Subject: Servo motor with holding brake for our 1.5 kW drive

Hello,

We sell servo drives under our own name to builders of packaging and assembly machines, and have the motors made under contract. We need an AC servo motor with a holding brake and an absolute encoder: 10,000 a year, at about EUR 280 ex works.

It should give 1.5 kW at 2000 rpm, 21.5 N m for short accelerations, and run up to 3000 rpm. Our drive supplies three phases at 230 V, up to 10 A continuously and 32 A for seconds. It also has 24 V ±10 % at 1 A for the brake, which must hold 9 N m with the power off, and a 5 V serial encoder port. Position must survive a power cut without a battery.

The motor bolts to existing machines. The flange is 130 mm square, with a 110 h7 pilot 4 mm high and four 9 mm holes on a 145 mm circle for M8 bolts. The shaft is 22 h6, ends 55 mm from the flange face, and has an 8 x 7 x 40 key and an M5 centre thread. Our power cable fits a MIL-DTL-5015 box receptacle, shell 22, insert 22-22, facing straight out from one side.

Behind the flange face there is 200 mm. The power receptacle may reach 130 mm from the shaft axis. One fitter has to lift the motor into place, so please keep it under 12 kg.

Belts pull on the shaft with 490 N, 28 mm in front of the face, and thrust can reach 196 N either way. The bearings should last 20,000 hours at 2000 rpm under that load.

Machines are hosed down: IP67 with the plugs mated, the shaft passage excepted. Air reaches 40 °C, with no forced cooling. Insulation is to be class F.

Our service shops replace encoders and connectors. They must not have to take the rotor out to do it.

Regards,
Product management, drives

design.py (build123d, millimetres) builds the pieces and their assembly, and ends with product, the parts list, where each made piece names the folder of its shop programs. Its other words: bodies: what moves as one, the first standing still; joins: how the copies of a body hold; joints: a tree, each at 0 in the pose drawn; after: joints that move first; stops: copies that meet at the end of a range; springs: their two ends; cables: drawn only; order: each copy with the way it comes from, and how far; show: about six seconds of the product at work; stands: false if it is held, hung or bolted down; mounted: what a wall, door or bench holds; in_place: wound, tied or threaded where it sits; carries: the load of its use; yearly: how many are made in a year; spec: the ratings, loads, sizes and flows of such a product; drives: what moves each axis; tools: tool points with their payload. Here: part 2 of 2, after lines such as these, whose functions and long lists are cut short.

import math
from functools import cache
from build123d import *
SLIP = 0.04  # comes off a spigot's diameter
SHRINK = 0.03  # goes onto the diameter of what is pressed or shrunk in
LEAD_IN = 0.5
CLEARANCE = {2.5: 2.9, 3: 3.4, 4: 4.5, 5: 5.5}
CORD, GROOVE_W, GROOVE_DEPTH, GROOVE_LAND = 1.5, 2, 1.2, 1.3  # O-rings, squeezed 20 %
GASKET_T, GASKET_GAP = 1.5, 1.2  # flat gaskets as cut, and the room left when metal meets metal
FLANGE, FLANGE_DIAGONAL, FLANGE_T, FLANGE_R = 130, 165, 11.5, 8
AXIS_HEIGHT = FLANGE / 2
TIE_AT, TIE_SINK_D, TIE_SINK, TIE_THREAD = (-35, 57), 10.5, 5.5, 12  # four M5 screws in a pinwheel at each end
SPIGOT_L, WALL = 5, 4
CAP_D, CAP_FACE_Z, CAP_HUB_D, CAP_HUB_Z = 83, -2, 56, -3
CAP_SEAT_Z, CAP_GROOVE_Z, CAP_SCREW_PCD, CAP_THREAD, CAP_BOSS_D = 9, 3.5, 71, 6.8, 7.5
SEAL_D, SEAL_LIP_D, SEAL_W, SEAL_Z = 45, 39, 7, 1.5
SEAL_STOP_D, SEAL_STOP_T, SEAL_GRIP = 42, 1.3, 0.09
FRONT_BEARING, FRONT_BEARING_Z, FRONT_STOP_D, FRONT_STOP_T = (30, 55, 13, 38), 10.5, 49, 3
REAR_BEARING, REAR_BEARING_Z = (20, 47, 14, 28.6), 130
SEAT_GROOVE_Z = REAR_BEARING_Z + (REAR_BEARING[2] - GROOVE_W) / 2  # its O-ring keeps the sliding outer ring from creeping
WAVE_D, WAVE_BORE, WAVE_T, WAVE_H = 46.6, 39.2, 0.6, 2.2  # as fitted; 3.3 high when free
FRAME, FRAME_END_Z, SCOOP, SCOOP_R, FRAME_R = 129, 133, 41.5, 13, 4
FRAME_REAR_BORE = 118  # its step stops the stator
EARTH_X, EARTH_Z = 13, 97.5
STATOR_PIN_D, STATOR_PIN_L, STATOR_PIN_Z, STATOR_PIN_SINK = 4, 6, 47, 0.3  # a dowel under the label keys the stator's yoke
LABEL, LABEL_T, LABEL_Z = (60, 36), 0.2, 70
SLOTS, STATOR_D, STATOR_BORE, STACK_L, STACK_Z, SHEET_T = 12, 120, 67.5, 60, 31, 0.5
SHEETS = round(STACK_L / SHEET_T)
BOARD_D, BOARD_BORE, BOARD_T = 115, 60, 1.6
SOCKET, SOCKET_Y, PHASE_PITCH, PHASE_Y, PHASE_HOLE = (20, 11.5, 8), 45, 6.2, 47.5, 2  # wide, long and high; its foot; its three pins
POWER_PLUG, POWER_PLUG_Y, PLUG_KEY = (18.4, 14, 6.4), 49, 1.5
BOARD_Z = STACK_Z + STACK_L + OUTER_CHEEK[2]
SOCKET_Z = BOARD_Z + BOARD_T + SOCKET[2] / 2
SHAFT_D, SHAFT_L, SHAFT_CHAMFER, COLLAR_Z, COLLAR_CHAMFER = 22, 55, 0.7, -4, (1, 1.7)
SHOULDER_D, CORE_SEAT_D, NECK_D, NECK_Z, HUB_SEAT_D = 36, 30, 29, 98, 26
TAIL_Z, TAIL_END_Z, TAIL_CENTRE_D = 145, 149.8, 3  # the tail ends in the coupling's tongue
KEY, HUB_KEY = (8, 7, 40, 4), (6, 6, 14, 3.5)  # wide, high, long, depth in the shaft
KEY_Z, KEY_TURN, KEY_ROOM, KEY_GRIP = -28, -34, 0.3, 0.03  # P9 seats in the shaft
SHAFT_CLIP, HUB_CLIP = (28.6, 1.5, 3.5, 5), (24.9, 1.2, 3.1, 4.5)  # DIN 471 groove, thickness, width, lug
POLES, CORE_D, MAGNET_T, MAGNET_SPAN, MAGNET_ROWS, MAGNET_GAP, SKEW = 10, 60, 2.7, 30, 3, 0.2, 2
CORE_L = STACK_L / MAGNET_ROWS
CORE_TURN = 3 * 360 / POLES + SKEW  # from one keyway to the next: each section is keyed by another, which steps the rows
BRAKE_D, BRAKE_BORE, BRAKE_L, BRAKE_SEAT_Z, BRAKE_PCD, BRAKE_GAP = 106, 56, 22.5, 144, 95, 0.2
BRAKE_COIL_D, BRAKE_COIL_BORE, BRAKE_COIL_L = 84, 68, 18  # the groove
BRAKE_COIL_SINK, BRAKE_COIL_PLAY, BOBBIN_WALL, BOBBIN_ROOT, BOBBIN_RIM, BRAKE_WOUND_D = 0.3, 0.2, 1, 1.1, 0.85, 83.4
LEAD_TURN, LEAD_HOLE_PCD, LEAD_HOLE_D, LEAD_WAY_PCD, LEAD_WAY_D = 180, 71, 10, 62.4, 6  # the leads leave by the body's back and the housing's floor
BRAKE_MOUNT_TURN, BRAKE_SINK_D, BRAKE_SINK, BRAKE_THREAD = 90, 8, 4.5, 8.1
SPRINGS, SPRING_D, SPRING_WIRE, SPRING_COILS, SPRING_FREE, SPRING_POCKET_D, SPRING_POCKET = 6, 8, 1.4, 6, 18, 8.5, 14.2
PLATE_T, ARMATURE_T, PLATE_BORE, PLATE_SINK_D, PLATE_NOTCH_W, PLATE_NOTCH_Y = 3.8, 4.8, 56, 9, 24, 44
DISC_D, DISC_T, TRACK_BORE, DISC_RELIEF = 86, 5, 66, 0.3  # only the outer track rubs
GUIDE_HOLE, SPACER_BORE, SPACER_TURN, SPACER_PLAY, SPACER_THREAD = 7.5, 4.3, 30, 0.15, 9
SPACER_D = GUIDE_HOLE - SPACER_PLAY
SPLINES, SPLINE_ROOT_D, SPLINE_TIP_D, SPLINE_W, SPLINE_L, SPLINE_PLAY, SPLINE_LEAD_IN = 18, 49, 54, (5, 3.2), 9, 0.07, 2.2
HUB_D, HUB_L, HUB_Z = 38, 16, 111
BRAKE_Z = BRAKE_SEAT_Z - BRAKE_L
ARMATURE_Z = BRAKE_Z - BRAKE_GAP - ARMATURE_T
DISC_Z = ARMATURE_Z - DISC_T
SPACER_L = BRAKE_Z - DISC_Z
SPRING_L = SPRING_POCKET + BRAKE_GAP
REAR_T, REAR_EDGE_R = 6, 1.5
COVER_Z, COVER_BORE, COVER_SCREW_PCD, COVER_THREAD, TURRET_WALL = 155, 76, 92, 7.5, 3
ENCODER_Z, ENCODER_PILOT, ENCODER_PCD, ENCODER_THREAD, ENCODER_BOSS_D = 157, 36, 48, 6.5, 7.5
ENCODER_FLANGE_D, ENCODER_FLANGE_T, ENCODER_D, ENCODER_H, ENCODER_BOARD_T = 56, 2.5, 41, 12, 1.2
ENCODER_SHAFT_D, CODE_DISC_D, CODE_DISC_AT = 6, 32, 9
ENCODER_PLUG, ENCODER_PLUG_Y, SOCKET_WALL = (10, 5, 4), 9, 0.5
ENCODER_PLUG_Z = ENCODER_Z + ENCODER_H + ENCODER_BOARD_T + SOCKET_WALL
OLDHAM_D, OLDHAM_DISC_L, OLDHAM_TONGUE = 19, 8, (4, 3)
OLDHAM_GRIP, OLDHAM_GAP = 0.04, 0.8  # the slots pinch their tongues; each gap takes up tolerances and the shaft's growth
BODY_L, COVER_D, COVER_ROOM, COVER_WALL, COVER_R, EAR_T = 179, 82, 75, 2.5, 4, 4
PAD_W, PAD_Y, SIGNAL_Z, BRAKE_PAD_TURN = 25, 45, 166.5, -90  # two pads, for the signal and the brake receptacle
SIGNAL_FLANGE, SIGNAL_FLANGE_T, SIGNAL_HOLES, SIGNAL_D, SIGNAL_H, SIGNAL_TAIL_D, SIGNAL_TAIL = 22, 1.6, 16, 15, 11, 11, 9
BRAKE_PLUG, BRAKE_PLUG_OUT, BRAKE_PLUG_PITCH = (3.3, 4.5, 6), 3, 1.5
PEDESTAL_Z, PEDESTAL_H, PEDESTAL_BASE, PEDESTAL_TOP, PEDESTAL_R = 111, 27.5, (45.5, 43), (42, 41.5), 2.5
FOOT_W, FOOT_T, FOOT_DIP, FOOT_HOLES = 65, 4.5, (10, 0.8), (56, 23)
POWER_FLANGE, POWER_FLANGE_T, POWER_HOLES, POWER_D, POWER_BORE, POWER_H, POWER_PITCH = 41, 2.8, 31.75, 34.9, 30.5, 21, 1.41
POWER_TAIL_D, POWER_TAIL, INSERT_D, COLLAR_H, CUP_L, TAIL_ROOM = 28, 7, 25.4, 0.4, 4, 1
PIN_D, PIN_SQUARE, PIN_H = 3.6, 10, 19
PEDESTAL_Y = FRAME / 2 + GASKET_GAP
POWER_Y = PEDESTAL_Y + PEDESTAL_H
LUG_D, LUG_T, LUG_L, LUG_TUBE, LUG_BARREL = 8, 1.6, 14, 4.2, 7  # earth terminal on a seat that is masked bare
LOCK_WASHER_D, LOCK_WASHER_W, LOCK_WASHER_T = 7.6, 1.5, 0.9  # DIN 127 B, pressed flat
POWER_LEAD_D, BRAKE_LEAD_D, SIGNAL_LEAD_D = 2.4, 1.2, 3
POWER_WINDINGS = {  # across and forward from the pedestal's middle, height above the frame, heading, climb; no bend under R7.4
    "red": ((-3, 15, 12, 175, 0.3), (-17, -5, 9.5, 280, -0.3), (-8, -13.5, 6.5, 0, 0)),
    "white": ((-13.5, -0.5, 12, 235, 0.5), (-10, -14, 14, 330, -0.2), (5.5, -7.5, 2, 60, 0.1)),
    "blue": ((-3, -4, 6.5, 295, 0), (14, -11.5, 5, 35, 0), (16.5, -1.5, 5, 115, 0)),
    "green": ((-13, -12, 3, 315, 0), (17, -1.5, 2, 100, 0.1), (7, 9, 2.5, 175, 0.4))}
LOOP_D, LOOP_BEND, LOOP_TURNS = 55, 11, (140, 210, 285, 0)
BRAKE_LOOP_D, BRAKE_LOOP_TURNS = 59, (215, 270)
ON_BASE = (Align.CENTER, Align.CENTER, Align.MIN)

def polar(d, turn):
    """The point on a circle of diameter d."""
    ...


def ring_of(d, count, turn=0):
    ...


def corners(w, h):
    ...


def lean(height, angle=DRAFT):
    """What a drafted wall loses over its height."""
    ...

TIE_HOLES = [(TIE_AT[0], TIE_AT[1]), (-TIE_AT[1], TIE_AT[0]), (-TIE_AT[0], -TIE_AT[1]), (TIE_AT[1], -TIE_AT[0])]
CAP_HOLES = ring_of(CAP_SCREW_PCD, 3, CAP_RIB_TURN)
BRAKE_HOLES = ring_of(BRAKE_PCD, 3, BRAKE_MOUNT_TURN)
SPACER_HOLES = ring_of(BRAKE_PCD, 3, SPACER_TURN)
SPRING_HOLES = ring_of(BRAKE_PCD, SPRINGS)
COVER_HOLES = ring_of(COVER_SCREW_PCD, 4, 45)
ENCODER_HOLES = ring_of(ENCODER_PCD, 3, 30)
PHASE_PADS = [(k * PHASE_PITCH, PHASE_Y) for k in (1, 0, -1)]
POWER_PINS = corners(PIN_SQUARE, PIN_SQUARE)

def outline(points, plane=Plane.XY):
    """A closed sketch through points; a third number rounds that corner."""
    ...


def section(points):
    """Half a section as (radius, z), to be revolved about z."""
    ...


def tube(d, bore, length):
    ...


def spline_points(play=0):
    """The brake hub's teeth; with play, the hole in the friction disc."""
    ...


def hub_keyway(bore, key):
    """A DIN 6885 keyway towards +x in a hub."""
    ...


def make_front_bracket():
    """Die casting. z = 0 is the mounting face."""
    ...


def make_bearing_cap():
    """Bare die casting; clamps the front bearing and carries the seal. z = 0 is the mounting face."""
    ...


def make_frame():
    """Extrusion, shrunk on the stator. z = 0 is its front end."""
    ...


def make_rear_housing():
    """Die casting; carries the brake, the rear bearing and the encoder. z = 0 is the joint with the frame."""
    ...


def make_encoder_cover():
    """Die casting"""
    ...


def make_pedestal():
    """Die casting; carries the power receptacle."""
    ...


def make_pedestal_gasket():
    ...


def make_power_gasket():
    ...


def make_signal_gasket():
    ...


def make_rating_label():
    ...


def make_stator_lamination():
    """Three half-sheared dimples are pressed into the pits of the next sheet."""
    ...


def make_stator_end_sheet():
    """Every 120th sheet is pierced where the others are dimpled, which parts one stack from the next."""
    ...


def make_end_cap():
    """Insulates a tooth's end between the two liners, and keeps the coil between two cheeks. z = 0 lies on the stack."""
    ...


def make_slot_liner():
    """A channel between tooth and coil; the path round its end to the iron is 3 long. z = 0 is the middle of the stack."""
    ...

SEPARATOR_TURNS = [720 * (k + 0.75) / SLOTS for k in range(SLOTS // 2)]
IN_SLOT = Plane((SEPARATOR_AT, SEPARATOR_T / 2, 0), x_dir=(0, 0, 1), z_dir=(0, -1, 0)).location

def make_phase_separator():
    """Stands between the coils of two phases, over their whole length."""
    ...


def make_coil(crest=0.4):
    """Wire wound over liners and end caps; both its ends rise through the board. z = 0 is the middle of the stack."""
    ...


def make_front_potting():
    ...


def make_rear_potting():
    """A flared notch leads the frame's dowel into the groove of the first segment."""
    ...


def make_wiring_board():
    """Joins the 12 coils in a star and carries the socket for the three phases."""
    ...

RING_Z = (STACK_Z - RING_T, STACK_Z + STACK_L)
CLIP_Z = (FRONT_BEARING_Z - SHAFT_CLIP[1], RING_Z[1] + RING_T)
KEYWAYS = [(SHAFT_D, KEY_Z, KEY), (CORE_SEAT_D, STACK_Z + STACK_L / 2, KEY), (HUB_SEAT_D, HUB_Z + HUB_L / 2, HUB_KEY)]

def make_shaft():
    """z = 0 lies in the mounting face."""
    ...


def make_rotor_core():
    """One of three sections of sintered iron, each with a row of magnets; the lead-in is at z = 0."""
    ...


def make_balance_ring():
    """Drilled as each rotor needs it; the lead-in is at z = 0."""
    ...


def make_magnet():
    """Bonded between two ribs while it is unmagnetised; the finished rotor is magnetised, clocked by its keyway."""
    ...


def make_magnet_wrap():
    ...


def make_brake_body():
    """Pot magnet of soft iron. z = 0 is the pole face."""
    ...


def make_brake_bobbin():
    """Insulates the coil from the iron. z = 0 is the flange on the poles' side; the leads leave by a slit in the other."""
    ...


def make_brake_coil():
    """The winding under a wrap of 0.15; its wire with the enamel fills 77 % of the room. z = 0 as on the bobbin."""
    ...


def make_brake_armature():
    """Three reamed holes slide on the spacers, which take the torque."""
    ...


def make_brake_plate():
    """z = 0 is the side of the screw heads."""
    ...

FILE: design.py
def make_brake_spacer():
    """Its length sets the air gap: sets are ground in steps of 0.02 and chosen to suit disc and armature."""
    return tube(SPACER_D, SPACER_BORE, SPACER_L)


def make_brake_spring():
    return tube(SPRING_D, SPRING_D - 2 * SPRING_WIRE, SPRING_L)


def make_friction_disc(stock=0):
    """The hub enters its spline by the lead-in at z = 0."""
    front, rear, near, far, track = -stock, DISC_T + stock, DISC_RELIEF, DISC_T - DISC_RELIEF, TRACK_BORE / 2
    plays = [(near, lean(far - near, 0.5) + LEAD_IN), (near + LEAD_IN, lean(far - near, 0.5)), (far, 0)]
    with BuildPart() as disc:
        revolve(section([
            (0, near), (track - DISC_RELIEF, near), (track + stock, front), (DISC_D / 2 - lean(front, 1), front),
            (DISC_D / 2 - lean(rear, 1), rear), (track + stock, rear), (track - DISC_RELIEF, far), (0, far)]), Axis.Z)
        loft([outline(spline_points(SPLINE_PLAY + more), Plane.XY.offset(z)) for z, more in plays], ruled=True, mode=Mode.SUBTRACT)
    return disc.part


def make_brake_hub():
    """Its spline is wider than the rear bearing, so that the finished brake passes over that; its coned end finds the disc."""
    with BuildPart() as hub:
        extrude(outline(spline_points()), amount=SPLINE_L, dir=(0, 0, 1))
        bore, tip = HUB_SEAT_D / 2, SPLINE_TIP_D / 2
        revolve(section([(tip - SPLINE_LEAD_IN, SPLINE_L), (tip + 1, SPLINE_L), (tip + 1, SPLINE_L - SPLINE_LEAD_IN - 1)]), Axis.Z, mode=Mode.SUBTRACT)
        Cylinder(HUB_D / 2, HUB_L, align=ON_BASE)
        revolve(section([(0, 0), (bore + LEAD_IN, 0), (bore, LEAD_IN), (bore, HUB_L), (0, HUB_L)]), Axis.Z, mode=Mode.SUBTRACT)
        extrude(hub_keyway(HUB_SEAT_D, HUB_KEY), amount=HUB_L, dir=(0, 0, 1), mode=Mode.SUBTRACT)
    return hub.part


# Bought: encoder and coupling; the encoder's z = 0 is its flange's seat

OLDHAM_DISC_Z = TAIL_END_Z - OLDHAM_TONGUE[1] + OLDHAM_GAP
ENCODER_NOSE = OLDHAM_DISC_Z + OLDHAM_DISC_L + OLDHAM_GAP - ENCODER_Z


def make_encoder_housing():
    pilot, wall, floor = (ENCODER_PILOT - SLIP) / 2, ENCODER_D / 2, CODE_DISC_AT - 1.5
    with BuildPart() as housing:
        revolve(section([
            (pilot - 3, -2), (pilot - 0.3, -2), (pilot, -1.7), (pilot, 0), (ENCODER_FLANGE_D / 2, 0), (ENCODER_FLANGE_D / 2, ENCODER_FLANGE_T),
            (wall, ENCODER_FLANGE_T), (wall, ENCODER_H), (wall - 2, ENCODER_H), (wall - 2, floor),
            (ENCODER_SHAFT_D / 2 + 0.03, floor), (ENCODER_SHAFT_D / 2 + 0.03, 1.5), (pilot - 3, 1.5)]), Axis.Z)
        with Locations(*ENCODER_HOLES):
            Hole(CLEARANCE[3] / 2)
    return housing.part


def make_encoder_rotor():
    """Shaft with the coupling's tongue and the code disc."""
    r, seat = ENCODER_SHAFT_D / 2, CODE_DISC_AT - 1.4
    with BuildPart() as rotor:
        revolve(section([
            (0, ENCODER_NOSE), (OLDHAM_D / 2, ENCODER_NOSE), (OLDHAM_D / 2, 1.4), (r, 1.4), (r, seat), (2 * r, seat), (2 * r, CODE_DISC_AT),
            (CODE_DISC_D / 2, CODE_DISC_AT), (CODE_DISC_D / 2, CODE_DISC_AT + 1), (0, CODE_DISC_AT + 1)]), Axis.Z)
        with BuildSketch(Plane.XY.offset(ENCODER_NOSE)):
            Circle(OLDHAM_D / 2)
            Rectangle(OLDHAM_TONGUE[0], OLDHAM_D + 1, mode=Mode.INTERSECT)
        extrude(amount=-OLDHAM_TONGUE[1])
    return rotor.part


def make_encoder_board():
    """With the light receiver below; position logic, turn counter, transceiver and keyed socket above."""
    with BuildPart() as board:
        Cylinder(ENCODER_D / 2, ENCODER_BOARD_T, align=ON_BASE)
        for x, y, w, h in ((0, -5, 10, 10), (-12, 0, 5, 6), (12, 0, 5, 4), (9, -11, 3, 3), (-9, -11, 3, 3)):
            with Locations((x, y, ENCODER_BOARD_T)):
                Box(w, h, 1.2, align=ON_BASE)
        with Locations((0, -CODE_DISC_D / 2 + 3, -1)):
            Box(6, 5, 1, align=ON_BASE)
        with Locations((0, ENCODER_PLUG_Y - 1, ENCODER_BOARD_T)):
            Box(ENCODER_PLUG[0] + 2, ENCODER_PLUG[1], ENCODER_PLUG[2] + 2 * SOCKET_WALL, align=ON_BASE)
        with Locations((0, ENCODER_PLUG_Y, ENCODER_BOARD_T + SOCKET_WALL)):
            Box(ENCODER_PLUG[0] - SHRINK, *ENCODER_PLUG[1:], align=ON_BASE, mode=Mode.SUBTRACT)
    return board.part


def make_encoder_plug():
    with BuildPart() as plug:
        Box(*ENCODER_PLUG, align=ON_BASE)
    return plug.part


def make_coupling_disc():
    """Its slots are narrower than the tongues, so it has no backlash."""
    wide, deep = OLDHAM_TONGUE[0] - OLDHAM_GRIP, OLDHAM_TONGUE[1]
    with BuildPart() as disc:
        Cylinder(OLDHAM_D / 2, OLDHAM_DISC_L, align=ON_BASE)
        Box(OLDHAM_D + 1, wide, deep, align=ON_BASE, mode=Mode.SUBTRACT)
        with Locations((0, 0, OLDHAM_DISC_L - deep)):
            Box(wide, OLDHAM_D + 1, deep, align=ON_BASE, mode=Mode.SUBTRACT)
        chamfer([edge for end in (0, -1) for edge in disc.edges().group_by(Axis.Z)[end].filter_by(GeomType.LINE)], 0.3)
    return disc.part


# Bought: the stator's socket and the plugs

def keyed_outline(wide, high, key):
    """One corner is cut off, so that a plug goes in one way only."""
    *others, (x, y) = corners(wide, high)
    return outline([*others, (x + key, y), (x, y - key)])


def make_power_socket():
    """Lies on the wiring board, which is on its +y side. z = 0 is its foot."""
    wide, long, high = SOCKET
    with BuildPart() as socket:
        Box(wide, high, long, align=ON_BASE)
        extrude(Plane.XY.offset(long) * keyed_outline(POWER_PLUG[0] - SHRINK, POWER_PLUG[2], PLUG_KEY), amount=SOCKET_Y + long - POWER_PLUG_Y, dir=(0, 0, -1), mode=Mode.SUBTRACT)
        with Locations(*[Pos(x, high / 2, y - SOCKET_Y) * Rot(-90, 0, 0) for x, y in PHASE_PADS]):
            Cylinder(PHASE_HOLE / 2 - 0.15, BOARD_T + 0.4, align=ON_BASE)
    return socket.part


def make_power_plug():
    wide, long, high = POWER_PLUG
    with BuildPart() as plug:
        extrude(keyed_outline(wide, high, PLUG_KEY), amount=long, dir=(0, 0, 1))
        chamfer(plug.edges().group_by(Axis.Z)[0], LEAD_IN)
    return plug.part


def make_brake_plug():
    wide, high, long = BRAKE_PLUG
    with BuildPart() as plug:
        extrude(keyed_outline(wide, high, PLUG_KEY / 2), amount=long, dir=(0, 0, 1))
    return plug.part


# Bought: receptacles and terminal; z = 0 is the underside of the flange

def collared(d):
    """The side of what is seated in the receptacle, with the collar that keeps it there."""
    r, front, rear = d / 2, -POWER_TAIL / 4, -POWER_TAIL / 2
    return [(r, -POWER_TAIL), (r, rear), (r + COLLAR_H, rear), (r + COLLAR_H, front), (r, front), (r, POWER_FLANGE_T)]


def make_power_shell():
    crest, inner = POWER_D / 2, POWER_BORE / 2
    root, first = crest - 0.55, POWER_FLANGE_T + 1
    turns = int((POWER_H - 1 - first) / POWER_PITCH)
    thread = [(r, first + (k + part) * POWER_PITCH) for k in range(turns) for r, part in ((root, 0), (crest, 0.4), (crest, 0.6))]
    with BuildPart() as shell:
        with BuildSketch():
            RectangleRounded(POWER_FLANGE, POWER_FLANGE, 4)
            with GridLocations(POWER_HOLES, POWER_HOLES, 2, 2):
                Circle(3.2 / 2, mode=Mode.SUBTRACT)
        extrude(amount=POWER_FLANGE_T)
        fillet(shell.faces().sort_by(Axis.Z)[-1].outer_wire().edges(), 0.5)
        revolve(section([
            (0, -POWER_TAIL), (POWER_TAIL_D / 2, -POWER_TAIL), (POWER_TAIL_D / 2, 0), (root, 0), *thread,
            (root, first + turns * POWER_PITCH), (root, POWER_H - LEAD_IN), (root - LEAD_IN, POWER_H), (0, POWER_H)]), Axis.Z)
        revolve(section([
            (0, -POWER_TAIL), *collared(INSERT_D), (inner, POWER_FLANGE_T), (inner, POWER_H), (0, POWER_H)]), Axis.Z, mode=Mode.SUBTRACT)
        with Locations((0, inner - 0.3, POWER_FLANGE_T)):  # polarising key
            Box(2.4, 2, POWER_H - POWER_FLANGE_T - 2, align=ON_BASE)
    return shell.part


def make_power_insert():
    with BuildPart() as insert:
        revolve(section([(0, -POWER_TAIL), *collared(INSERT_D), (0, POWER_FLANGE_T)]), Axis.Z)
        with BuildPart(mode=Mode.PRIVATE) as seat:
            revolve(section([(0, -POWER_TAIL), *collared(PIN_D), (0, POWER_FLANGE_T)]), Axis.Z)
        with Locations(*POWER_PINS):
            add(seat.part, mode=Mode.SUBTRACT)
    return insert.part


def make_contact(d):
    """A round-nosed pin with a solder cup at its foot."""
    foot, cup = -POWER_TAIL - CUP_L, 0.35 * d
    with BuildPart() as pin:
        revolve(section([(cup, foot), (d / 2, foot), *collared(d)[1:-1], (d / 2, PIN_H, 0.45 * d), (0, PIN_H), (0, foot + 1), (cup, foot + 1)]), Axis.Z)
    return pin.part


def small_receptacle(pins):
    with BuildPart() as shell:
        with BuildSketch():
            RectangleRounded(SIGNAL_FLANGE, SIGNAL_FLANGE, 2.5)
            with GridLocations(SIGNAL_HOLES, SIGNAL_HOLES, 2, 2):
                Circle(CLEARANCE[2.5] / 2, mode=Mode.SUBTRACT)
        extrude(amount=SIGNAL_FLANGE_T)
        r, floor = SIGNAL_D / 2, SIGNAL_FLANGE_T + 2
        revolve(section([
            (0, -SIGNAL_TAIL), (SIGNAL_TAIL_D / 2, -SIGNAL_TAIL), (SIGNAL_TAIL_D / 2, 0), (r, 0), (r, SIGNAL_H - 4), (r - 0.6, SIGNAL_H - 4),
            (r - 0.6, SIGNAL_H - 2.5), (r, SIGNAL_H - 2.5), (r, SIGNAL_H, 0.5), (r - 1.5, SIGNAL_H), (r - 1.5, floor), (0, floor)]), Axis.Z)
        with Locations(*[(x, y, floor) for x, y in pins]):
            Cylinder(0.4, 5, align=ON_BASE)
    return shell.part


def make_signal_receptacle():
    return small_receptacle(ring_of(SIGNAL_D / 2, 8) + ring_of(SIGNAL_D / 6, 2))


def make_brake_receptacle():
    """Two pins, and a keyed socket in its tail for the coil's plug."""
    wide, high, long = BRAKE_PLUG
    with BuildPart() as shell:
        add(small_receptacle(ring_of(SIGNAL_D / 3, 2)))
        extrude(Plane.XY.offset(-SIGNAL_TAIL) * keyed_outline(wide - SHRINK, high, PLUG_KEY / 2), amount=long - BRAKE_PLUG_OUT, dir=(0, 0, 1), mode=Mode.SUBTRACT)
    return shell.part


def make_earth_terminal():
    with BuildPart() as lug:
        with BuildSketch():
            Circle(LUG_D / 2)
            with Locations(((LUG_L - LUG_BARREL) / 2 + 1, 0)):
                Rectangle(LUG_L - LUG_BARREL, LUG_TUBE - 1)
            Circle(4.3 / 2, mode=Mode.SUBTRACT)
        extrude(amount=LUG_T)
        with BuildSketch(Plane.YZ.offset(LUG_L - LUG_BARREL)):
            with Locations((0, LUG_TUBE / 2)):
                Circle(LUG_TUBE / 2)
        extrude(amount=LUG_BARREL)
    return lug.part


# Bought: standard parts

def make_inner_ring(bore, d, wide, rim):
    with BuildPart() as ring:
        add(tube(rim, bore, wide))
        chamfer(ring.edges().filter_by(GeomType.CIRCLE).group_by(SortBy.RADIUS)[0], 0.6)
        with Locations((0, 0, wide / 2)):
            Torus((bore + d) / 4, 0.15 * (d - bore) + 0.02, mode=Mode.SUBTRACT)
    return ring.part


def make_outer_ring(bore, d, wide, rim):
    land, lip = (bore + d - rim) / 2, rim / 2 + 0.1
    with BuildPart() as ring:
        add(tube(d, 2 * land, wide))
        chamfer(ring.edges().filter_by(GeomType.CIRCLE).group_by(SortBy.RADIUS)[-1], 0.6)
        with Locations((0, 0, wide / 2)):
            Torus((bore + d) / 4, 0.15 * (d - bore))
        for z in (0.3, wide - 1.3):
            revolve(section([(lip, z), (land + 0.5, z), (land + 0.5, z + 1), (lip, z + 1)]), Axis.Z)
    return ring.part


def make_seal_case():
    outer = (SEAL_D + SEAL_GRIP) / 2
    with BuildPart() as case:
        revolve(section([(SEAL_LIP_D / 2, 0), (outer, 0, 0.8), (outer, SEAL_W), (SEAL_D / 2 - 0.8, SEAL_W),
                         (SEAL_D / 2 - 0.8, 0.8), (SEAL_LIP_D / 2, 0.8)]), Axis.Z)
    return case.part


def make_seal_lip():
    """Dust lip, sealing lip and garter spring."""
    r, bond, case = FRONT_BEARING[0] / 2, SEAL_LIP_D / 2, SEAL_D / 2 - 0.8
    with BuildPart() as lip:
        revolve(section([
            (r, 0.2), (r + 1.6, 0.9), (r + 2.2, 0), (bond, 0), (bond, 0.8), (case, 0.8), (case, 2), (r + 2.3, 2), (r + 2, 4),
            (r + 2.8, 4.4), (r + 2.8, 6.3), (r + 1.5, 6.5), (r, 5), (r + 1.2, 2), (r, 0.7)]), Axis.Z)
    return lip.part


def make_o_ring(bore):
    """As fitted in a gland of that outside diameter, pressing on its floor and on its bore alike."""
    with BuildPart() as ring:
        Torus((bore - GROOVE_DEPTH) / 2, CORD / 2)
    return ring.part


def make_wave_washer():
    wave = (WAVE_H - WAVE_T) / 2
    edges = [Edge.make_spline([(*polar(d, turn), wave + wave * math.cos(math.radians(3 * turn))) for turn in range(0, 360, 10)], periodic=True)
             for d in (WAVE_BORE, WAVE_D)]
    with BuildPart() as washer:
        extrude(Face.make_surface_from_curves(*edges), amount=WAVE_T, dir=(0, 0, 1))
    return washer.part


def make_circlip(groove, thick, wide, lug):
    r = groove / 2
    with BuildPart() as ring:
        with BuildSketch():
            with Locations((0, 0.2 * wide)):
                Circle(r + 0.8 * wide)
            with Locations((0, -r)):
                Rectangle(12, 2 * lug)
            Circle(r + lug, mode=Mode.INTERSECT)
            Circle(r, mode=Mode.SUBTRACT)
            with Locations((0, -r)):
                Rectangle(4, 3 * lug, mode=Mode.SUBTRACT)
            with Locations((-4, -r - lug / 2 + 0.5), (4, -r - lug / 2 + 0.5)):
                Circle(1, mode=Mode.SUBTRACT)
        extrude(amount=thick)
    return ring.part


def make_dowel():
    with BuildPart() as pin:
        Cylinder(STATOR_PIN_D / 2, STATOR_PIN_L, align=ON_BASE)
        chamfer(pin.edges().filter_by(GeomType.CIRCLE), 0.4)
    return pin.part


def make_lock_washer():
    with BuildPart() as washer:
        add(tube(LOCK_WASHER_D, LOCK_WASHER_D - 2 * LOCK_WASHER_W, LOCK_WASHER_T))
        with Locations(Pos(LOCK_WASHER_D / 2, 0, LOCK_WASHER_T / 2) * Rot(30, 0, 0)):
            Box(LOCK_WASHER_D / 2, 0.3, 4 * LOCK_WASHER_T, mode=Mode.SUBTRACT)
    return washer.part


def make_key(wide, high, long, _):
    with BuildPart() as key:
        with BuildSketch():
            SlotOverall(long, wide)
        extrude(amount=high)
        chamfer(key.edges().group_by(Axis.Z)[0] + key.edges().group_by(Axis.Z)[-1], 0.3)
    return key.part


def shank_points(d, length):
    return [(0, -length), (0.38 * d, -length), (d / 2, 0.12 * d - length)]


def socket_screw(points, top, across_flats, deep):
    with BuildPart() as screw:
        revolve(section(points), Axis.Z)
        with BuildSketch(Plane.XY.offset(top)):
            RegularPolygon(across_flats / 2, 6, major_radius=False)
        extrude(amount=-deep, mode=Mode.SUBTRACT)
    return screw.part


def make_cap_screw(d, length):
    head, socket = {3: (5.5, 2.5), 4: (7, 3), 5: (8.5, 4)}[d]
    return socket_screw([*shank_points(d, length), (d / 2, 0), (head / 2, 0), (head / 2, 0.9 * d), (head / 2 - 0.1 * d, d), (0, d)], d, socket, 0.55 * d)


def make_countersunk_screw(d, length):
    head = 2.24 * d
    return socket_screw([*shank_points(d, length), (d / 2, (d - head) / 2), (head / 2, 0), (0, 0)], 0, 2.5, 0.45 * d)


def make_pan_screw(d, length):
    head, high = {2.5: (5, 2.1), 3: (5.6, 2.4)}[d]
    with BuildPart() as screw:
        revolve(section([*shank_points(d, length), (d / 2, 0), (head / 2, 0), (head / 2, high, 0.55 * high), (0, high)]), Axis.Z)
        with BuildSketch(Plane.XY.offset(high)):
            Rectangle(d, d / 4)
            Rectangle(d / 4, d)
        extrude(amount=-0.6 * high, mode=Mode.SUBTRACT)
    return screw.part


# Places in the product

MOTOR = Plane((0, 0, AXIS_HEIGHT), x_dir=(-1, 0, 0), z_dir=(0, 1, 0)).location
FRONT, REAR, UP = [0, -1, 0], [0, 1, 0], [0, 0, 1]
FLIP = Rot(180, 0, 0)
STACK_MIDDLE_Z = STACK_Z + STACK_L / 2
SEGMENT_TURNS = [360 * k / SLOTS for k in range(SLOTS)]
MAGNET_PLACES = [(row, KEY_TURN + row * SKEW + (360 * k + 180) / POLES) for row in range(MAGNET_ROWS) for k in range(POLES)]  # row and middle


def on_axis(z, turn=0, at=(0, 0)):
    return MOTOR * Pos(*at, z) * Rot(0, 0, turn)


def on_top(y, z, at=(0, 0), turn=0):
    """Standing upright at height y above the axis, or turned from there about it; its own y points to the front."""
    return MOTOR * Rot(0, 0, turn) * Pos(0, y, z) * Rot(-90, 0, 0) * Pos(*at)


def on_shaft(r, z):
    """Standing out from the shaft on the side of the keys; its own x runs along the shaft."""
    return on_axis(z, KEY_TURN) * Plane((r, 0, 0), x_dir=(0, 0, 1), z_dir=(1, 0, 0)).location


def point(x, y, z):
    return [-x, z, AXIS_HEIGHT + y]


def way(x, y, z):
    return [-x, z, y]


if __name__ == "__main__":
    lamination, end_cap, liner, coil, magnet = make_stator_lamination(), make_end_cap(), make_slot_liner(), make_coil(), make_magnet()
    ring, spring, spacer, key = make_balance_ring(), make_brake_spring(), make_brake_spacer(), make_key(*KEY)
    circlip = make_circlip(*SHAFT_CLIP)
    end_sheet, separator, core = make_stator_end_sheet(), make_phase_separator(), make_rotor_core()
    power_pin, small_gasket = make_contact(PIN_D), make_signal_gasket()
    m5x16, m4x25, m4x10, m4x8 = (make_cap_screw(*size) for size in ((5, 16), (4, 25), (4, 10), (4, 8)))
    m3x12, m3x10, m3x8, plate_screw = make_cap_screw(3, 12), make_cap_screw(3, 10), make_cap_screw(3, 8), make_countersunk_screw(4, 20)
    power_screw, signal_screw = make_pan_screw(3, 8), make_pan_screw(2.5, 6)
    assembly = Compound(children=[
        on_axis(FLANGE_T) * make_frame(),  # Frame-1
        on_axis(0) * make_front_bracket(),  # Front bracket-1
        *[on_axis(TIE_SINK, 0, at) * FLIP * m5x16 for at in TIE_HOLES],  # Housing screw
        on_axis(FLANGE_T + GROOVE_LAND + GROOVE_W / 2) * make_o_ring(STATOR_D),  # Front O-ring-1
        on_axis(0) * make_bearing_cap(),  # Bearing cap-1
        on_axis(CAP_GROOVE_Z + GROOVE_W / 2) * make_o_ring(CAP_D),  # Cap O-ring-1
        *[on_axis(CAP_SEAT_Z + WALL, 0, at) * m3x10 for at in CAP_HOLES],  # Cap screw
        on_axis(SEAL_Z) * make_seal_case(),  # Shaft seal case-1
        on_axis(SEAL_Z) * make_seal_lip(),  # Shaft seal lip-1
        on_axis(FRONT_BEARING_Z) * make_outer_ring(*FRONT_BEARING),  # Front bearing outer ring-1
        on_axis(FRONT_BEARING_Z) * make_inner_ring(*FRONT_BEARING),  # Front bearing inner ring-1
        *[on_axis(STACK_Z + k * SHEET_T, turn) * lamination for turn in SEGMENT_TURNS for k in range(SHEETS - 1)],  # Stator lamination
        *[on_axis(STACK_Z + STACK_L - SHEET_T, turn) * end_sheet for turn in SEGMENT_TURNS],  # Stator end sheet
        *[on_axis(STACK_MIDDLE_Z, turn) * Rot(flip, 0, 0) * Pos(0, 0, STACK_L / 2) * end_cap for turn in SEGMENT_TURNS for flip in (180, 0)],  # End cap
        *[on_axis(STACK_MIDDLE_Z, turn) * Rot(flip, 0, 0) * liner for turn in SEGMENT_TURNS for flip in (180, 0)],  # Slot liner
        *[on_axis(STACK_MIDDLE_Z, turn) * coil for turn in SEGMENT_TURNS],  # Coil
        *[on_axis(STACK_MIDDLE_Z, turn) * IN_SLOT * separator for turn in SEPARATOR_TURNS],  # Phase separator
        on_axis(STACK_Z) * FLIP * make_front_potting(),  # Front potting-1
        on_axis(STACK_Z + STACK_L) * make_rear_potting(),  # Rear potting-1
        on_top(FRAME / 2 - STATOR_PIN_SINK - STATOR_PIN_L, STATOR_PIN_Z, turn=-90) * make_dowel(),  # Stator pin-1
        on_axis(BOARD_Z) * make_wiring_board(),  # Wiring board-1
        on_top(SOCKET_Y, SOCKET_Z) * make_power_socket(),  # Power socket-1
        on_top(POWER_PLUG_Y, SOCKET_Z) * make_power_plug(),  # Power plug-1
        on_axis(0, KEY_TURN) * make_shaft(),  # Shaft-1
        *[on_shaft(d / 2 - size[3], z) * key for d, z, size in KEYWAYS[:2]],  # Key
        on_shaft(HUB_SEAT_D / 2 - HUB_KEY[3], HUB_Z + HUB_L / 2) * make_key(*HUB_KEY),  # Hub key-1
        *[on_axis(z) * circlip for z in CLIP_Z],  # Shaft circlip
        *[on_axis(STACK_Z + row * CORE_L, KEY_TURN + row * CORE_TURN) * core for row in range(MAGNET_ROWS)],  # Rotor core
        *[on_axis(z) * ring for z in RING_Z],  # Balance ring
        *[on_axis(STACK_Z + row * CORE_L + MAGNET_GAP / 2, turn - MAGNET_SPAN / 2) * magnet for row, turn in MAGNET_PLACES],  # Magnet
        on_axis(STACK_Z) * make_magnet_wrap(),  # Magnet wrap-1
        on_axis(HUB_Z, KEY_TURN) * make_brake_hub(),  # Brake hub-1
        on_axis(HUB_Z + HUB_L) * make_circlip(*HUB_CLIP),  # Hub circlip-1
        on_axis(DISC_Z, KEY_TURN) * make_friction_disc(),  # Friction disc-1
        on_axis(BRAKE_Z) * make_brake_body(),  # Brake body-1
        on_axis(BRAKE_Z + BRAKE_COIL_SINK) * make_brake_bobbin(),  # Brake bobbin-1
        on_axis(BRAKE_Z + BRAKE_COIL_SINK) * make_brake_coil(),  # Brake coil-1
        *[on_axis(BRAKE_Z + BRAKE_SINK, 0, at) * FLIP * m4x25 for at in BRAKE_HOLES],  # Brake screw
        *[on_axis(BRAKE_Z - BRAKE_GAP, 0, at) * spring for at in SPRING_HOLES],  # Brake spring
        on_axis(ARMATURE_Z) * make_brake_armature(),  # Brake armature-1
        *[on_axis(DISC_Z, 0, at) * spacer for at in SPACER_HOLES],  # Brake spacer
        on_axis(DISC_Z - PLATE_T) * make_brake_plate(),  # Brake plate-1
        *[on_axis(DISC_Z - PLATE_T, 0, at) * FLIP * plate_screw for at in SPACER_HOLES],  # Plate screw
        on_axis(FRAME_END_Z) * make_rear_housing(),  # Rear housing-1
        on_axis(FRAME_END_Z - GROOVE_LAND - GROOVE_W / 2) * make_o_ring(FRAME_REAR_BORE),  # Rear O-ring-1
        *[on_axis(FRAME_END_Z + REAR_T, 0, at) * m5x16 for at in TIE_HOLES],  # Housing screw
        on_axis(REAR_BEARING_Z) * make_outer_ring(*REAR_BEARING),  # Rear bearing outer ring-1
        on_axis(REAR_BEARING_Z) * make_inner_ring(*REAR_BEARING),  # Rear bearing inner ring-1
        on_axis(REAR_BEARING_Z + REAR_BEARING[2]) * make_wave_washer(),  # Wave washer-1
        on_axis(SEAT_GROOVE_Z + GROOVE_W / 2) * make_o_ring(REAR_BEARING[1] + 2 * GROOVE_DEPTH),  # Seat O-ring-1
        on_axis(OLDHAM_DISC_Z, KEY_TURN) * make_coupling_disc(),  # Coupling disc-1
        on_axis(ENCODER_Z) * make_encoder_housing(),  # Encoder housing-1
        on_axis(ENCODER_Z, KEY_TURN) * make_encoder_rotor(),  # Encoder rotor-1
        on_axis(ENCODER_Z + ENCODER_H) * make_encoder_board(),  # Encoder board-1
        on_axis(ENCODER_PLUG_Z, 0, (0, ENCODER_PLUG_Y)) * make_encoder_plug(),  # Encoder plug-1
        *[on_axis(ENCODER_Z + ENCODER_FLANGE_T, 0, at) * m3x8 for at in ENCODER_HOLES],  # Encoder screw
        on_axis(COVER_Z) * make_encoder_cover(),  # Encoder cover-1
        on_axis(COVER_Z + GROOVE_LAND + GROOVE_W / 2) * make_o_ring(COVER_BORE),  # Cover O-ring-1
        *[on_axis(COVER_Z + EAR_T, 0, at) * m4x10 for at in COVER_HOLES],  # Cover screw
        *[on_top(PAD_Y - GASKET_GAP, SIGNAL_Z, turn=turn) * small_gasket for turn in (0, BRAKE_PAD_TURN)],  # Signal gasket
        on_top(PAD_Y, SIGNAL_Z) * make_signal_receptacle(),  # Signal receptacle-1
        on_top(PAD_Y, SIGNAL_Z, turn=BRAKE_PAD_TURN) * make_brake_receptacle(),  # Brake receptacle-1

        on_top(PAD_Y - SIGNAL_TAIL - BRAKE_PLUG_OUT, SIGNAL_Z, turn=BRAKE_PAD_TURN) * make_brake_plug(),  # Brake plug-1
        *[on_top(PAD_Y + SIGNAL_FLANGE_T, SIGNAL_Z, at, turn) * signal_screw for turn in (0, BRAKE_PAD_TURN) for at in corners(SIGNAL_HOLES, SIGNAL_HOLES)],  # Signal screw
        on_top(FRAME / 2, EARTH_Z, (EARTH_X, 0)) * Rot(0, 0, 180) * make_earth_terminal(),  # Earth terminal-1
        on_top(FRAME / 2 + LUG_T, EARTH_Z, (EARTH_X, 0)) * make_lock_washer(),  # Earth washer-1
        on_top(FRAME / 2 + LUG_T + LOCK_WASHER_T, EARTH_Z, (EARTH_X, 0)) * m4x8,  # Earth screw-1
        on_top(FRAME / 2, PEDESTAL_Z) * make_pedestal_gasket(),  # Pedestal gasket-1
        on_top(PEDESTAL_Y, PEDESTAL_Z) * make_pedestal(),  # Pedestal-1
        *[on_top(PEDESTAL_Y + FOOT_T, PEDESTAL_Z, at) * m3x12 for at in corners(*FOOT_HOLES)],  # Pedestal screw
        on_top(POWER_Y - GASKET_GAP, PEDESTAL_Z) * make_power_gasket(),  # Power gasket-1
        on_top(POWER_Y, PEDESTAL_Z) * make_power_shell(),  # Power receptacle shell-1
        on_top(POWER_Y, PEDESTAL_Z) * make_power_insert(),  # Power receptacle insert-1
        *[on_top(POWER_Y, PEDESTAL_Z, at) * power_pin for at in POWER_PINS],  # Power pin
        *[on_top(POWER_Y + POWER_FLANGE_T, PEDESTAL_Z, at) * power_screw for at in corners(POWER_HOLES, POWER_HOLES)],  # Receptacle screw
        MOTOR * Plane((FRAME / 2, 0, LABEL_Z), x_dir=(0, 0, 1), z_dir=(1, 0, 0)).location * make_rating_label(),  # Rating label-1
    ])


def copies(name, last, first=1):
    return [f"{name}-{k}" for k in range(first, last + 1)]


def put(what, side, travel):
    return {"put": [what] if isinstance(what, str) else what, "from": side, "travel": travel}


def made(name, material, finish, **more):
    return {name: {"folder": name.lower().replace(" ", "_"), "material": material, "finish": finish, **more}}


def bought(name, sold_as, material=None, finish=None, grams=None, **more):
    known = {"material": material, "finish": finish, "grams": grams}
    return {name: {"bought": sold_as, **{word: value for word, value in known.items() if value}, **more}}


def stack(k):
    return [*copies("Stator lamination", (k + 1) * (SHEETS - 1), k * (SHEETS - 1) + 1), f"Stator end sheet-{k + 1}"]


def segment_steps(k):
    """The die presses each sheet onto the one before and gives out a whole stack, which is insulated and wound on its own."""
    end_sheet, *sheets = reversed(stack(k))
    turn = SEGMENT_TURNS[k]
    return [
        {"put": [end_sheet]}, *[put(sheet, FRONT, 3) for sheet in sheets],
        put(f"End cap-{2 * k + 1}", FRONT, 10), put(f"End cap-{2 * k + 2}", REAR, 10),
        put(f"Slot liner-{2 * k + 1}", way(*polar(2, turn - 90), 0), 15), put(f"Slot liner-{2 * k + 2}", way(*polar(2, turn + 90), 0), 15),
        {"put": [f"Coil-{k + 1}"], "in_place": "wound"}]


def segment_joins(k):
    """The dimples hold the sheets, and the coil binds liners and end caps to them. The frame is shrunk on the closed ring of twelve."""
    sheets = stack(k)
    return [
        *[[a, b, "crimp"] for a, b in zip(sheets, sheets[1:])],
        *[[f"Coil-{k + 1}", f"End cap-{2 * k + n}", "tie"] for n in (1, 2)],
        [f"Coil-{k + 1}", "Wiring board-1", "solder"], [f"Coil-{k + 1}", "Front potting-1", "glue"], [f"Coil-{k + 1}", "Rear potting-1", "glue"],
        [sheets[0], "Front potting-1", "glue"], [sheets[-1], "Rear potting-1", "glue"]]


def power_lead(start, heading, pin, colour):
    """Soldered to its pin's cup on the bench, it winds round the inside of the pedestal; unwound, it lets the pedestal lie beside the window."""
    points = [["housing", point(*start), heading]]
    for x, forward, height, turn, climb in POWER_WINDINGS[colour]:
        across, along = polar(2, turn)
        points.append(["housing", point(x, FRAME / 2 + height, PEDESTAL_Z - forward), way(across, climb, -along)])
    points.append(["housing", point(pin[0], POWER_Y - POWER_TAIL - CUP_L, PEDESTAL_Z - pin[1]), UP])
    return {"d": POWER_LEAD_D, "finish": f"{colour} plastic", "through": points}


def phase_lead(pad, pin, colour):
    return power_lead((pad[0], POWER_PLUG_Y + POWER_PLUG[1], SOCKET_Z), UP, pin, colour)


def brake_lead(side):
    """From the coil through the housing's floor, and half round the encoder, which lets the cover be drawn off before the plug is pulled."""
    off, plug = side * BRAKE_PLUG_PITCH / 2, PAD_Y - SIGNAL_TAIL - BRAKE_PLUG_OUT
    return {"d": BRAKE_LEAD_D, "finish": "yellow plastic", "through": [
        ["housing", point(-LEAD_HOLE_PCD / 2 - 1, off, BRAKE_Z + BRAKE_COIL_L - BOBBIN_ROOT), REAR],
        ["housing", point(-LEAD_WAY_PCD / 2, off, BRAKE_SEAT_Z + WALL), REAR], ["housing", point(-LEAD_WAY_PCD / 2, off, ENCODER_Z), REAR],
        *[["housing", point(*polar(BRAKE_LOOP_D, turn), SIGNAL_Z + off), way(*polar(2, turn + 90), 0)] for turn in BRAKE_LOOP_TURNS],
        ["housing", point(plug - LOOP_BEND + 1, -LOOP_BEND, SIGNAL_Z + off), way(0.1, 1, 0)],
        ["housing", point(plug, 0, SIGNAL_Z + off), way(1, 0, 0)]]}


def encoder_lead():
    """Its loop round the encoder lets the cover be drawn off before the plug is pulled."""
    y, z = ENCODER_PLUG_Y + ENCODER_PLUG[1] / 2, ENCODER_PLUG_Z + ENCODER_PLUG[2] / 2
    return {"d": SIGNAL_LEAD_D, "finish": "black plastic", "through": [
        ["housing", point(0, y, z), UP], ["housing", point(-LOOP_BEND, y + LOOP_BEND, z), way(-1, 0, 0)],
        *[["housing", point(*polar(LOOP_D, turn), z), way(*polar(2, turn + 90), 0)] for turn in LOOP_TURNS],
        ["housing", point(LOOP_BEND + 1, PAD_Y - SIGNAL_TAIL - LOOP_BEND - 1, SIGNAL_Z), way(-1, 0.15, 0)],
        ["housing", point(0, PAD_Y - SIGNAL_TAIL, SIGNAL_Z), UP]]}


KEY_SIDE, LABEL_SIDE = way(*polar(2, KEY_TURN), 0), way(1, 0, 0)
PAINT, BLACK_STEEL = "#332f2c paint", "blackened steel"
ENCODER = "absolute optical encoder, 23 bit, batteryless turn counter, serial output, 5 V 0.15 A"
POWER_RECEPTACLE = "box receptacle MIL-DTL-5015, insert 22-22P, 4 pins of size 8, 46 A, 500 V, IP67"
SHAFT_SEAL = "rotary shaft seal DIN 3760 BS 30 x 45 x 7, steel case, fkm"
FRONT_BALLS = "deep groove ball bearing 6006-2RS, 30 x 55 x 13"
REAR_BALLS = "deep groove ball bearing 6204-2RS, 20 x 47 x 14"
POTTING = "epoxy potting resin, class F"
THREAD_LOCKED = [  # with a medium adhesive, which a key undoes
    (copies("Housing screw", 8), "Frame-1"), (copies("Pedestal screw", 4), "Frame-1"), (copies("Cap screw", 3), "Bearing cap-1"),
    (copies("Plate screw", 3), "Brake body-1"), (copies("Receptacle screw", 4), "Pedestal-1"), (copies("Signal screw", 8), "Encoder cover-1"),
    (copies("Brake screw", 3) + copies("Encoder screw", 3) + copies("Cover screw", 4), "Rear housing-1")]

product = {
    "name": "AC servo motor 1.5 kW, 130 mm flange, with brake",
    "yearly": 10000,
    "pieces": {
        **made("Frame", "aluminium 6063-T6", PAINT),
        **made("Front bracket", "aluminium A380", "aluminium", inside=PAINT),  # painted all over, its mounting face and seats masked
        **made("Bearing cap", "aluminium A380", "aluminium"),
        **made("Rear housing", "aluminium A380", PAINT),
        **made("Encoder cover", "aluminium A380", PAINT),
        **made("Pedestal", "aluminium A380", PAINT),
        **made("Pedestal gasket", "rubber NBR", "black rubber"),
        **made("Power gasket", "rubber NBR", "black rubber"),
        **made("Signal gasket", "rubber NBR", "black rubber"),
        **made("Rating label", "PET", "silver plastic"),
        **made("Stator lamination", "electrical steel M400-50A", "steel"),
        **made("Stator end sheet", "electrical steel M400-50A", "steel"),
        **made("End cap", "PBT-GF30 V0", "#e8e0c8 plastic"),
        **made("Slot liner", "PET", "white plastic"),  # a polyester of class F
        **made("Phase separator", "PET", "white plastic"),  # a polyester of class F
        **made("Wiring board", "FR4", "green"),
        **made("Shaft", "steel C45", "steel"),  # its collar induction-hardened to 55 HRC under the seal's lips
        **made("Rotor core", "sintered steel", "steel"),
        **made("Balance ring", "brass C260", "brass"),
        **made("Brake body", "sintered steel", "zinc steel"),  # pure iron powder, its pores sealed before plating
        **made("Brake bobbin", "PBT-GF30 V0", "black plastic"),
        **made("Brake armature", "mild steel S235", "nickel"),
        **made("Brake plate", "mild steel S235", "nickel"),
        **made("Brake spacer", "sintered steel", "steel"),
        **made("Brake spring", "spring steel", "steel"),
        **made("Friction disc", "bakelite", "#5a4632 plastic"),  # a phenolic brake lining with fibre, of friction 0.4 or more on steel
        **made("Brake hub", "sintered steel", "steel"),
        **bought("Coil", "enamelled copper winding wire 1.32 mm, grade 2, class F, 32 turns", "copper", "copper", 68),
        **bought("Brake coil", "enamelled copper winding wire 0.335 mm, grade 1, 710 turns, wrapped: coil 24 V 17.2 W", "copper", "copper", 135),
        **bought("Front potting", POTTING, "epoxy", "clear", 70),
        **bought("Rear potting", POTTING + ", rear end", "epoxy", "clear", 70),
        **bought("Magnet", "arc magnet NdFeB N42SH, R32.7 x R30 x 19.8, 30 degrees, nickel plated", "neodymium", "nickel", 6.5),
        **bought("Magnet wrap", "glass-fibre banding tape with epoxy, 0.3 mm", "glass fibre", "#d8cf9a plastic", 7),
        **bought("Front bearing outer ring", FRONT_BALLS, "bearing steel 100Cr6", "steel", 80),
        **bought("Front bearing inner ring", FRONT_BALLS, "bearing steel 100Cr6", "steel", 36),
        **bought("Rear bearing outer ring", REAR_BALLS, "bearing steel 100Cr6", "steel", 75),
        **bought("Rear bearing inner ring", REAR_BALLS, "bearing steel 100Cr6", "steel", 31),
        **bought("Wave washer", "wave spring washer for bearing 6204, 46.6 x 39.2 x 0.6, 90 N", "spring steel", "bright steel", 2.3, flexible=True),
        **bought("Shaft seal case", SHAFT_SEAL, "steel DC01", "steel", 7),
        **bought("Shaft seal lip", SHAFT_SEAL, "rubber FKM", "black rubber", 4),
        **bought("Front O-ring", "ORING 117x1.5"),
        **bought("Rear O-ring", "ORING 115x1.5"),
        **bought("Cap O-ring", "ORING 80x1.5"),
        **bought("Cover O-ring", "ORING 73x1.5"),
        **bought("Seat O-ring", "ORING 47x1.5"),
        **bought("Key", "parallel key DIN6885 A 8 x 7 x 40, steel C45", "steel C45", "bright steel", 16.8),
        **bought("Hub key", "parallel key DIN6885 A 6 x 6 x 14, steel C45", "steel C45", "bright steel", 3.6),
        **bought("Shaft circlip", "shaft circlip DIN 471 30 x 1.5, groove 28.6 x 1.6", "spring steel", BLACK_STEEL, 3.2),
        **bought("Hub circlip", "shaft circlip DIN 471 26 x 1.2, groove 24.9 x 1.3", "spring steel", BLACK_STEEL, 2),
        **bought("Stator pin", "ISO2338 4x6"),
        **bought("Coupling disc", "Oldham coupling disc 19, PEEK, preloaded on tongues of 4, no backlash, 150 C", "PEEK", "#b8a88a plastic", 2.4),
        **bought("Encoder housing", ENCODER, "aluminium", "black paint", 55),
        **bought("Encoder rotor", ENCODER, "stainless steel 303", "steel", 14),
        **bought("Encoder board", ENCODER, "FR4", "green", 6),
        **bought("Encoder plug", "keyed crimp plug, 6 ways, 1.25 mm pitch, 1 A", "PA6", "white plastic", 0.3),
        **bought("Signal receptacle", "round flange receptacle, 10 pins, 3 A, IP67", "zinc", "#56626a paint", 14),
        **bought("Brake receptacle", "round flange receptacle, 2 pins, 3 A, IP67, with a keyed socket in its tail", "zinc", "#56626a paint", 14),
        **bought("Brake plug", "keyed crimp plug, 2 ways, 1.5 mm pitch, 2.5 A", "PA6", "white plastic", 0.2),
        **bought("Power socket", "keyed angled board socket, 3 ways, 6.2 mm pitch, 30 A, 600 V, 150 C", "PBT-GF30 V0", "white plastic", 3.5),
        **bought("Power plug", "keyed crimp plug, 3 ways, 6.2 mm pitch, 30 A, 600 V, 150 C", "PBT-GF30 V0", "white plastic", 3),
        **bought("Power receptacle shell", POWER_RECEPTACLE, "aluminium", "#56626a paint", 26),
        **bought("Power receptacle insert", POWER_RECEPTACLE, "PBT-GF30 V0", "black plastic", 8),
        **bought("Power pin", POWER_RECEPTACLE, "brass", "silver", 2.7),
        **bought("Earth terminal", "bare ring terminal 2.5 mm2, M4", "copper", "tin", 1.2),
        **bought("Earth washer", "spring lock washer M4, DIN 127 B, 4.1 x 7.6 x 0.9", "zinc steel", "zinc steel", 0.2),
        **bought("Housing screw", "ISO4762 M5x16", finish=BLACK_STEEL),
        **bought("Brake screw", "ISO4762 M4x25"),
        **bought("Pedestal screw", "ISO4762 M3x12", finish="#6c6862 paint"),
        **bought("Cover screw", "ISO4762 M4x10", finish=BLACK_STEEL),
        **bought("Earth screw", "ISO4762 M4x8"),
        **bought("Cap screw", "ISO4762 M3x10"),
        **bought("Encoder screw", "ISO4762 M3x8"),
        **bought("Plate screw", "ISO10642 M4x20"),
        **bought("Receptacle screw", "ISO7045 M3x8", finish="#6c6862 paint"),
        **bought("Signal screw", "ISO7045 M2.5x6"),
    },
    "bodies": {
        "housing": ["Frame-1"],
        # The friction disc floats along its spline, and the coupling's disc across its tongues; both turn with the rotor
        "rotor": ["Shaft-1", "Key-1", "Key-2", "Hub key-1", *copies("Shaft circlip", 2), *copies("Rotor core", MAGNET_ROWS), "Balance ring-1", "Balance ring-2",
                  *copies("Magnet", POLES * MAGNET_ROWS), "Magnet wrap-1", "Brake hub-1", "Hub circlip-1", "Friction disc-1",
                  "Front bearing inner ring-1", "Rear bearing inner ring-1", "Coupling disc-1", "Encoder rotor-1"],
        "armature": ["Brake armature-1"],
    },
    "joins": [
        *[join for k in range(SLOTS) for join in segment_joins(k)],
        *[[name, "Rear potting-1", "glue"] for name in copies("Phase separator", len(SEPARATOR_TURNS))],
        ["Power socket-1", "Wiring board-1", "solder"],
        *[[name, "Shaft-1", "press"] for name in (*copies("Rotor core", MAGNET_ROWS), "Balance ring-1", "Balance ring-2", "Brake hub-1",
                                                  "Key-1", "Key-2", "Hub key-1", "Front bearing inner ring-1", "Rear bearing inner ring-1")],
        *[[name, "Shaft-1", "snap"] for name in (*copies("Shaft circlip", 2), "Hub circlip-1")],
        *[[f"Magnet-{k}", other, "glue"] for k, (row, _) in enumerate(MAGNET_PLACES, 1) for other in (f"Rotor core-{row + 1}", "Magnet wrap-1")],
        ["Stator pin-1", "Frame-1", "press"],
        ["Shaft seal case-1", "Bearing cap-1", "press"],
        ["Brake coil-1", "Brake bobbin-1", "tie"], ["Brake bobbin-1", "Brake body-1", "glue"],  # potted in its groove
        # The plugs' friction latches
        ["Encoder plug-1", "Encoder board-1", "press"], ["Power plug-1", "Power socket-1", "press"], ["Brake plug-1", "Brake receptacle-1", "press"],
        ["Rating label-1", "Frame-1", "glue"],
        *[[name, into, "glue"] for screws, into in THREAD_LOCKED for name in screws],
    ],
    "joints": [
        {"name": "brake", "type": "slide", "on": "housing", "moves": "armature", "at": point(0, 0, ARMATURE_Z), "axis": REAR, "range": [0, BRAKE_GAP]},
        {"name": "shaft", "type": "hinge", "on": "housing", "moves": "rotor", "at": point(0, 0, 0), "axis": REAR, "after": {"brake": BRAKE_GAP}},
    ],
    "stops": [
        {"joint": "brake", "at": 0, "between": ["Brake armature-1", "Friction disc-1"]},
        {"joint": "brake", "at": BRAKE_GAP, "between": ["Brake armature-1", "Brake body-1"]},
    ],
    # Six springs of 82 N and two faces at a mean radius of 38.2 mm hold 15 N m at the lining's friction of 0.4, and 9 N m down to 0.24.
    # At 120 C and 21.6 V the coil pulls 670 N across the new gap of 0.2, and lifts the springs until the gap has worn to 0.3 (nearly 0.35 at 24 V).
    "springs": [{"copy": f"Brake spring-{k}", "from": ["housing", point(*at, BRAKE_Z + SPRING_POCKET)], "to": ["armature", point(*at, BRAKE_Z - BRAKE_GAP)]}
                for k, at in enumerate(SPRING_HOLES, 1)],
    # With 128 turns a phase the warm motor gives 7.16 N m at 8.6 A, and 21.5 N m within 28 A; 2000 rpm rated, 3000 at most.
    "drives": [
        {"joint": "shaft", "by": ["Coil-1", "Magnet-1"], "rated": 7.16, "peak": 21.5, "speed": 18000, "brake": True},
    ],
    "tools": [{"on": "Shaft-1", "at": point(0, 0, KEY_Z), "payload_kg": 50}],  # the rated radial load of 490 N
    # Rails, all from the servo drive in its cabinet, which has the fuses and the overload trip, and whose safe torque off input takes the stop button:
    #   3 x 230 V, 8.6 A, 28 A peak: inverter, three power pins, red, white and blue leads of 2 mm2, plug, socket, wiring board, 12 coils in a star.
    #   Protective earth: fourth power pin, green lead of 2 mm2, ring terminal on a screw of its own in the frame; housings and pedestal meet on bare faces.
    #   24 V DC, 0.7 A: brake output with varistor, brake receptacle, plug, yellow leads of 0.25 mm2, brake coil. Without it the brake holds.
    #   5 V DC, 0.15 A and the serial pair: encoder input, signal receptacle, shielded lead, plug on the encoder's board.
    "cables": [
        phase_lead(PHASE_PADS[0], POWER_PINS[1], "red"),
        phase_lead(PHASE_PADS[1], POWER_PINS[2], "white"),
        phase_lead(PHASE_PADS[2], POWER_PINS[3], "blue"),
        power_lead((EARTH_X - LUG_L, FRAME / 2 + LUG_TUBE / 2, EARTH_Z), way(-1, 0, 0), POWER_PINS[0], "green"),
        brake_lead(-1), brake_lead(1),
        encoder_lead(),
    ],
    "order": [
        *[{"group": f"segment {k + 1}", "steps": segment_steps(k)} for k in range(SLOTS)],
        {"group": "stator", "steps": [
            {"put": ["@segment 1"]}, *[put(f"@segment {k}", REAR, 90) for k in range(2, SLOTS + 1)],
            put(copies("Phase separator", len(SEPARATOR_TURNS)), REAR, 90),
            {"put": ["Front potting-1"], "in_place": "poured"}, {"put": ["Rear potting-1"], "in_place": "poured"},
            {"group": "board", "steps": [{"put": ["Wiring board-1"]}, put("Power socket-1", REAR, 10)]}, put("@board", REAR, 15)]},
        {"group": "front end", "steps": [
            {"put": ["Front bracket-1"]}, put("Front O-ring-1", REAR, 20),
            put(["Front bearing outer ring-1", "Front bearing inner ring-1"], FRONT, 35),
            {"group": "cap", "steps": [{"put": ["Bearing cap-1"]}, put("Cap O-ring-1", REAR, 15)]},
            put("@cap", FRONT, 20), put(copies("Cap screw", 3), REAR, 25)]},
        {"group": "rotor", "steps": [
            {"put": ["Shaft-1"]}, put("Balance ring-1", REAR, 130), put("Key-2", KEY_SIDE, 15),
            *[put(name, REAR, 130) for name in copies("Rotor core", MAGNET_ROWS)], put("Balance ring-2", REAR, 70), put("Shaft circlip-2", REAR, 65),
            *[put(f"Magnet-{k}", way(*polar(2, turn), 0), 10) for k, (_, turn) in enumerate(MAGNET_PLACES, 1)],
            {"put": ["Magnet wrap-1"], "in_place": "wound"},
            put("Hub key-1", KEY_SIDE, 15), put("Brake hub-1", REAR, 45), put("Hub circlip-1", REAR, 30),
            put(["Rear bearing outer ring-1", "Rear bearing inner ring-1"], REAR, 25),
            put("@front end", FRONT, 90), put("Shaft circlip-1", FRONT, 70)]},
        {"group": "rear end", "steps": [
            {"put": ["Rear housing-1"]}, put("Rear O-ring-1", FRONT, 10), put("Cover O-ring-1", REAR, 10),
            put("Wave washer-1", FRONT, 25), put("Seat O-ring-1", FRONT, 15),
            {"group": "magnet body", "steps": [
                {"group": "brake coil", "steps": [{"put": ["Brake bobbin-1"]}, {"put": ["Brake coil-1"], "in_place": "wound"}]},
                {"put": ["Brake body-1"]}, put("@brake coil", FRONT, 25)]},
            put("@magnet body", FRONT, 25), put(copies("Brake screw", 3), FRONT, 35),
            put(copies("Brake spring", SPRINGS), FRONT, 20), put("Brake armature-1", FRONT, 10), put(copies("Brake spacer", 3), FRONT, 15),
            # A splined mandrel in the bearing seat centres the disc until the springs clamp it
            put("Friction disc-1", FRONT, 10), put("Brake plate-1", FRONT, 10), put(copies("Plate screw", 3), FRONT, 25)]},
        {"group": "pedestal", "steps": [
            {"put": ["Pedestal-1"]}, put("Power gasket-1", UP, 10),
            put(["Power receptacle shell-1", "Power receptacle insert-1", *copies("Power pin", 4)], UP, 20), put(copies("Receptacle screw", 4), UP, 30)]},
        {"put": ["Frame-1"]}, put("Stator pin-1", LABEL_SIDE, 10), put("@stator", FRONT, 110),  # the frame at 180 C
        put("@rotor", FRONT, 160), put(copies("Housing screw", 4), FRONT, 25),
        put("@rear end", REAR, 50), put(copies("Housing screw", 8, 5), REAR, 25),  # the shaft is turned by its free end until the spline drops in
        put("Pedestal gasket-1", UP, 10), put("Earth terminal-1", UP, 10), put("Earth washer-1", UP, 10), put("Earth screw-1", UP, 15),
        put("Power plug-1", UP, 20), put("@pedestal", UP, 15), put(copies("Pedestal screw", 4), UP, 35),
        put("Coupling disc-1", REAR, 20), put(["Encoder housing-1", "Encoder rotor-1", "Encoder board-1"], REAR, 15),
        put(copies("Encoder screw", 3), REAR, 25), put("Encoder plug-1", UP, 15),
        {"group": "cover", "steps": [
            {"put": ["Encoder cover-1"]}, put("Signal gasket-1", UP, 10), put("Signal receptacle-1", UP, 15), put(copies("Signal screw", 4), UP, 20),
            put("Signal gasket-2", LABEL_SIDE, 10), put("Brake receptacle-1", LABEL_SIDE, 15), put(copies("Signal screw", 8, 5), LABEL_SIDE, 20),
            {"put": ["Brake plug-1"], "path": [way(-10, 0, 0), way(0, 0, -25)]}]},
        put("@cover", REAR, 30), put(copies("Cover screw", 4), REAR, 35),
        put(["Shaft seal case-1", "Shaft seal lip-1"], FRONT, 70), put("Key-1", KEY_SIDE, 15),
        put("Rating label-1", LABEL_SIDE, 10),
    ],
    "show": [
        {"move": {"brake": BRAKE_GAP}, "seconds": 0.4},
        {"move": {"shaft": 1080}, "seconds": 2.4},
        {"move": {"shaft": 900}, "seconds": 0.7},
        {"move": {"shaft": 720}, "seconds": 0.7},
        {"move": {"shaft": 0}, "seconds": 1.6},
        {"move": {"brake": 0}, "seconds": 0.4},
    ],
    "stands": False,
    "mounted": ["Front bracket-1"],
    "carries": [{"on": ["Shaft-1"], "newtons": 490}],
    "spec": {
        "size": [FLANGE, SHAFT_L + BODY_L, None], "grams": 10500, "volts": 230, "watts": 1500,
        "ip": 67,  # with its three plugs mated; the rating leaves out the shaft's passage
        "mates": [["Front bracket-1", "PCD 145"], ["Shaft-1", "M5"]],
        "loads": [{"on": "Shaft-1", "newtons": 490, "way": [0, 0, -1], "at": point(0, 0, KEY_Z)},
                  {"on": "Shaft-1", "newtons": 196, "way": REAR, "at": point(0, 0, -SHAFT_L)},
                  {"joint": "shaft", "newton_metres": 21.5}],
    },
}
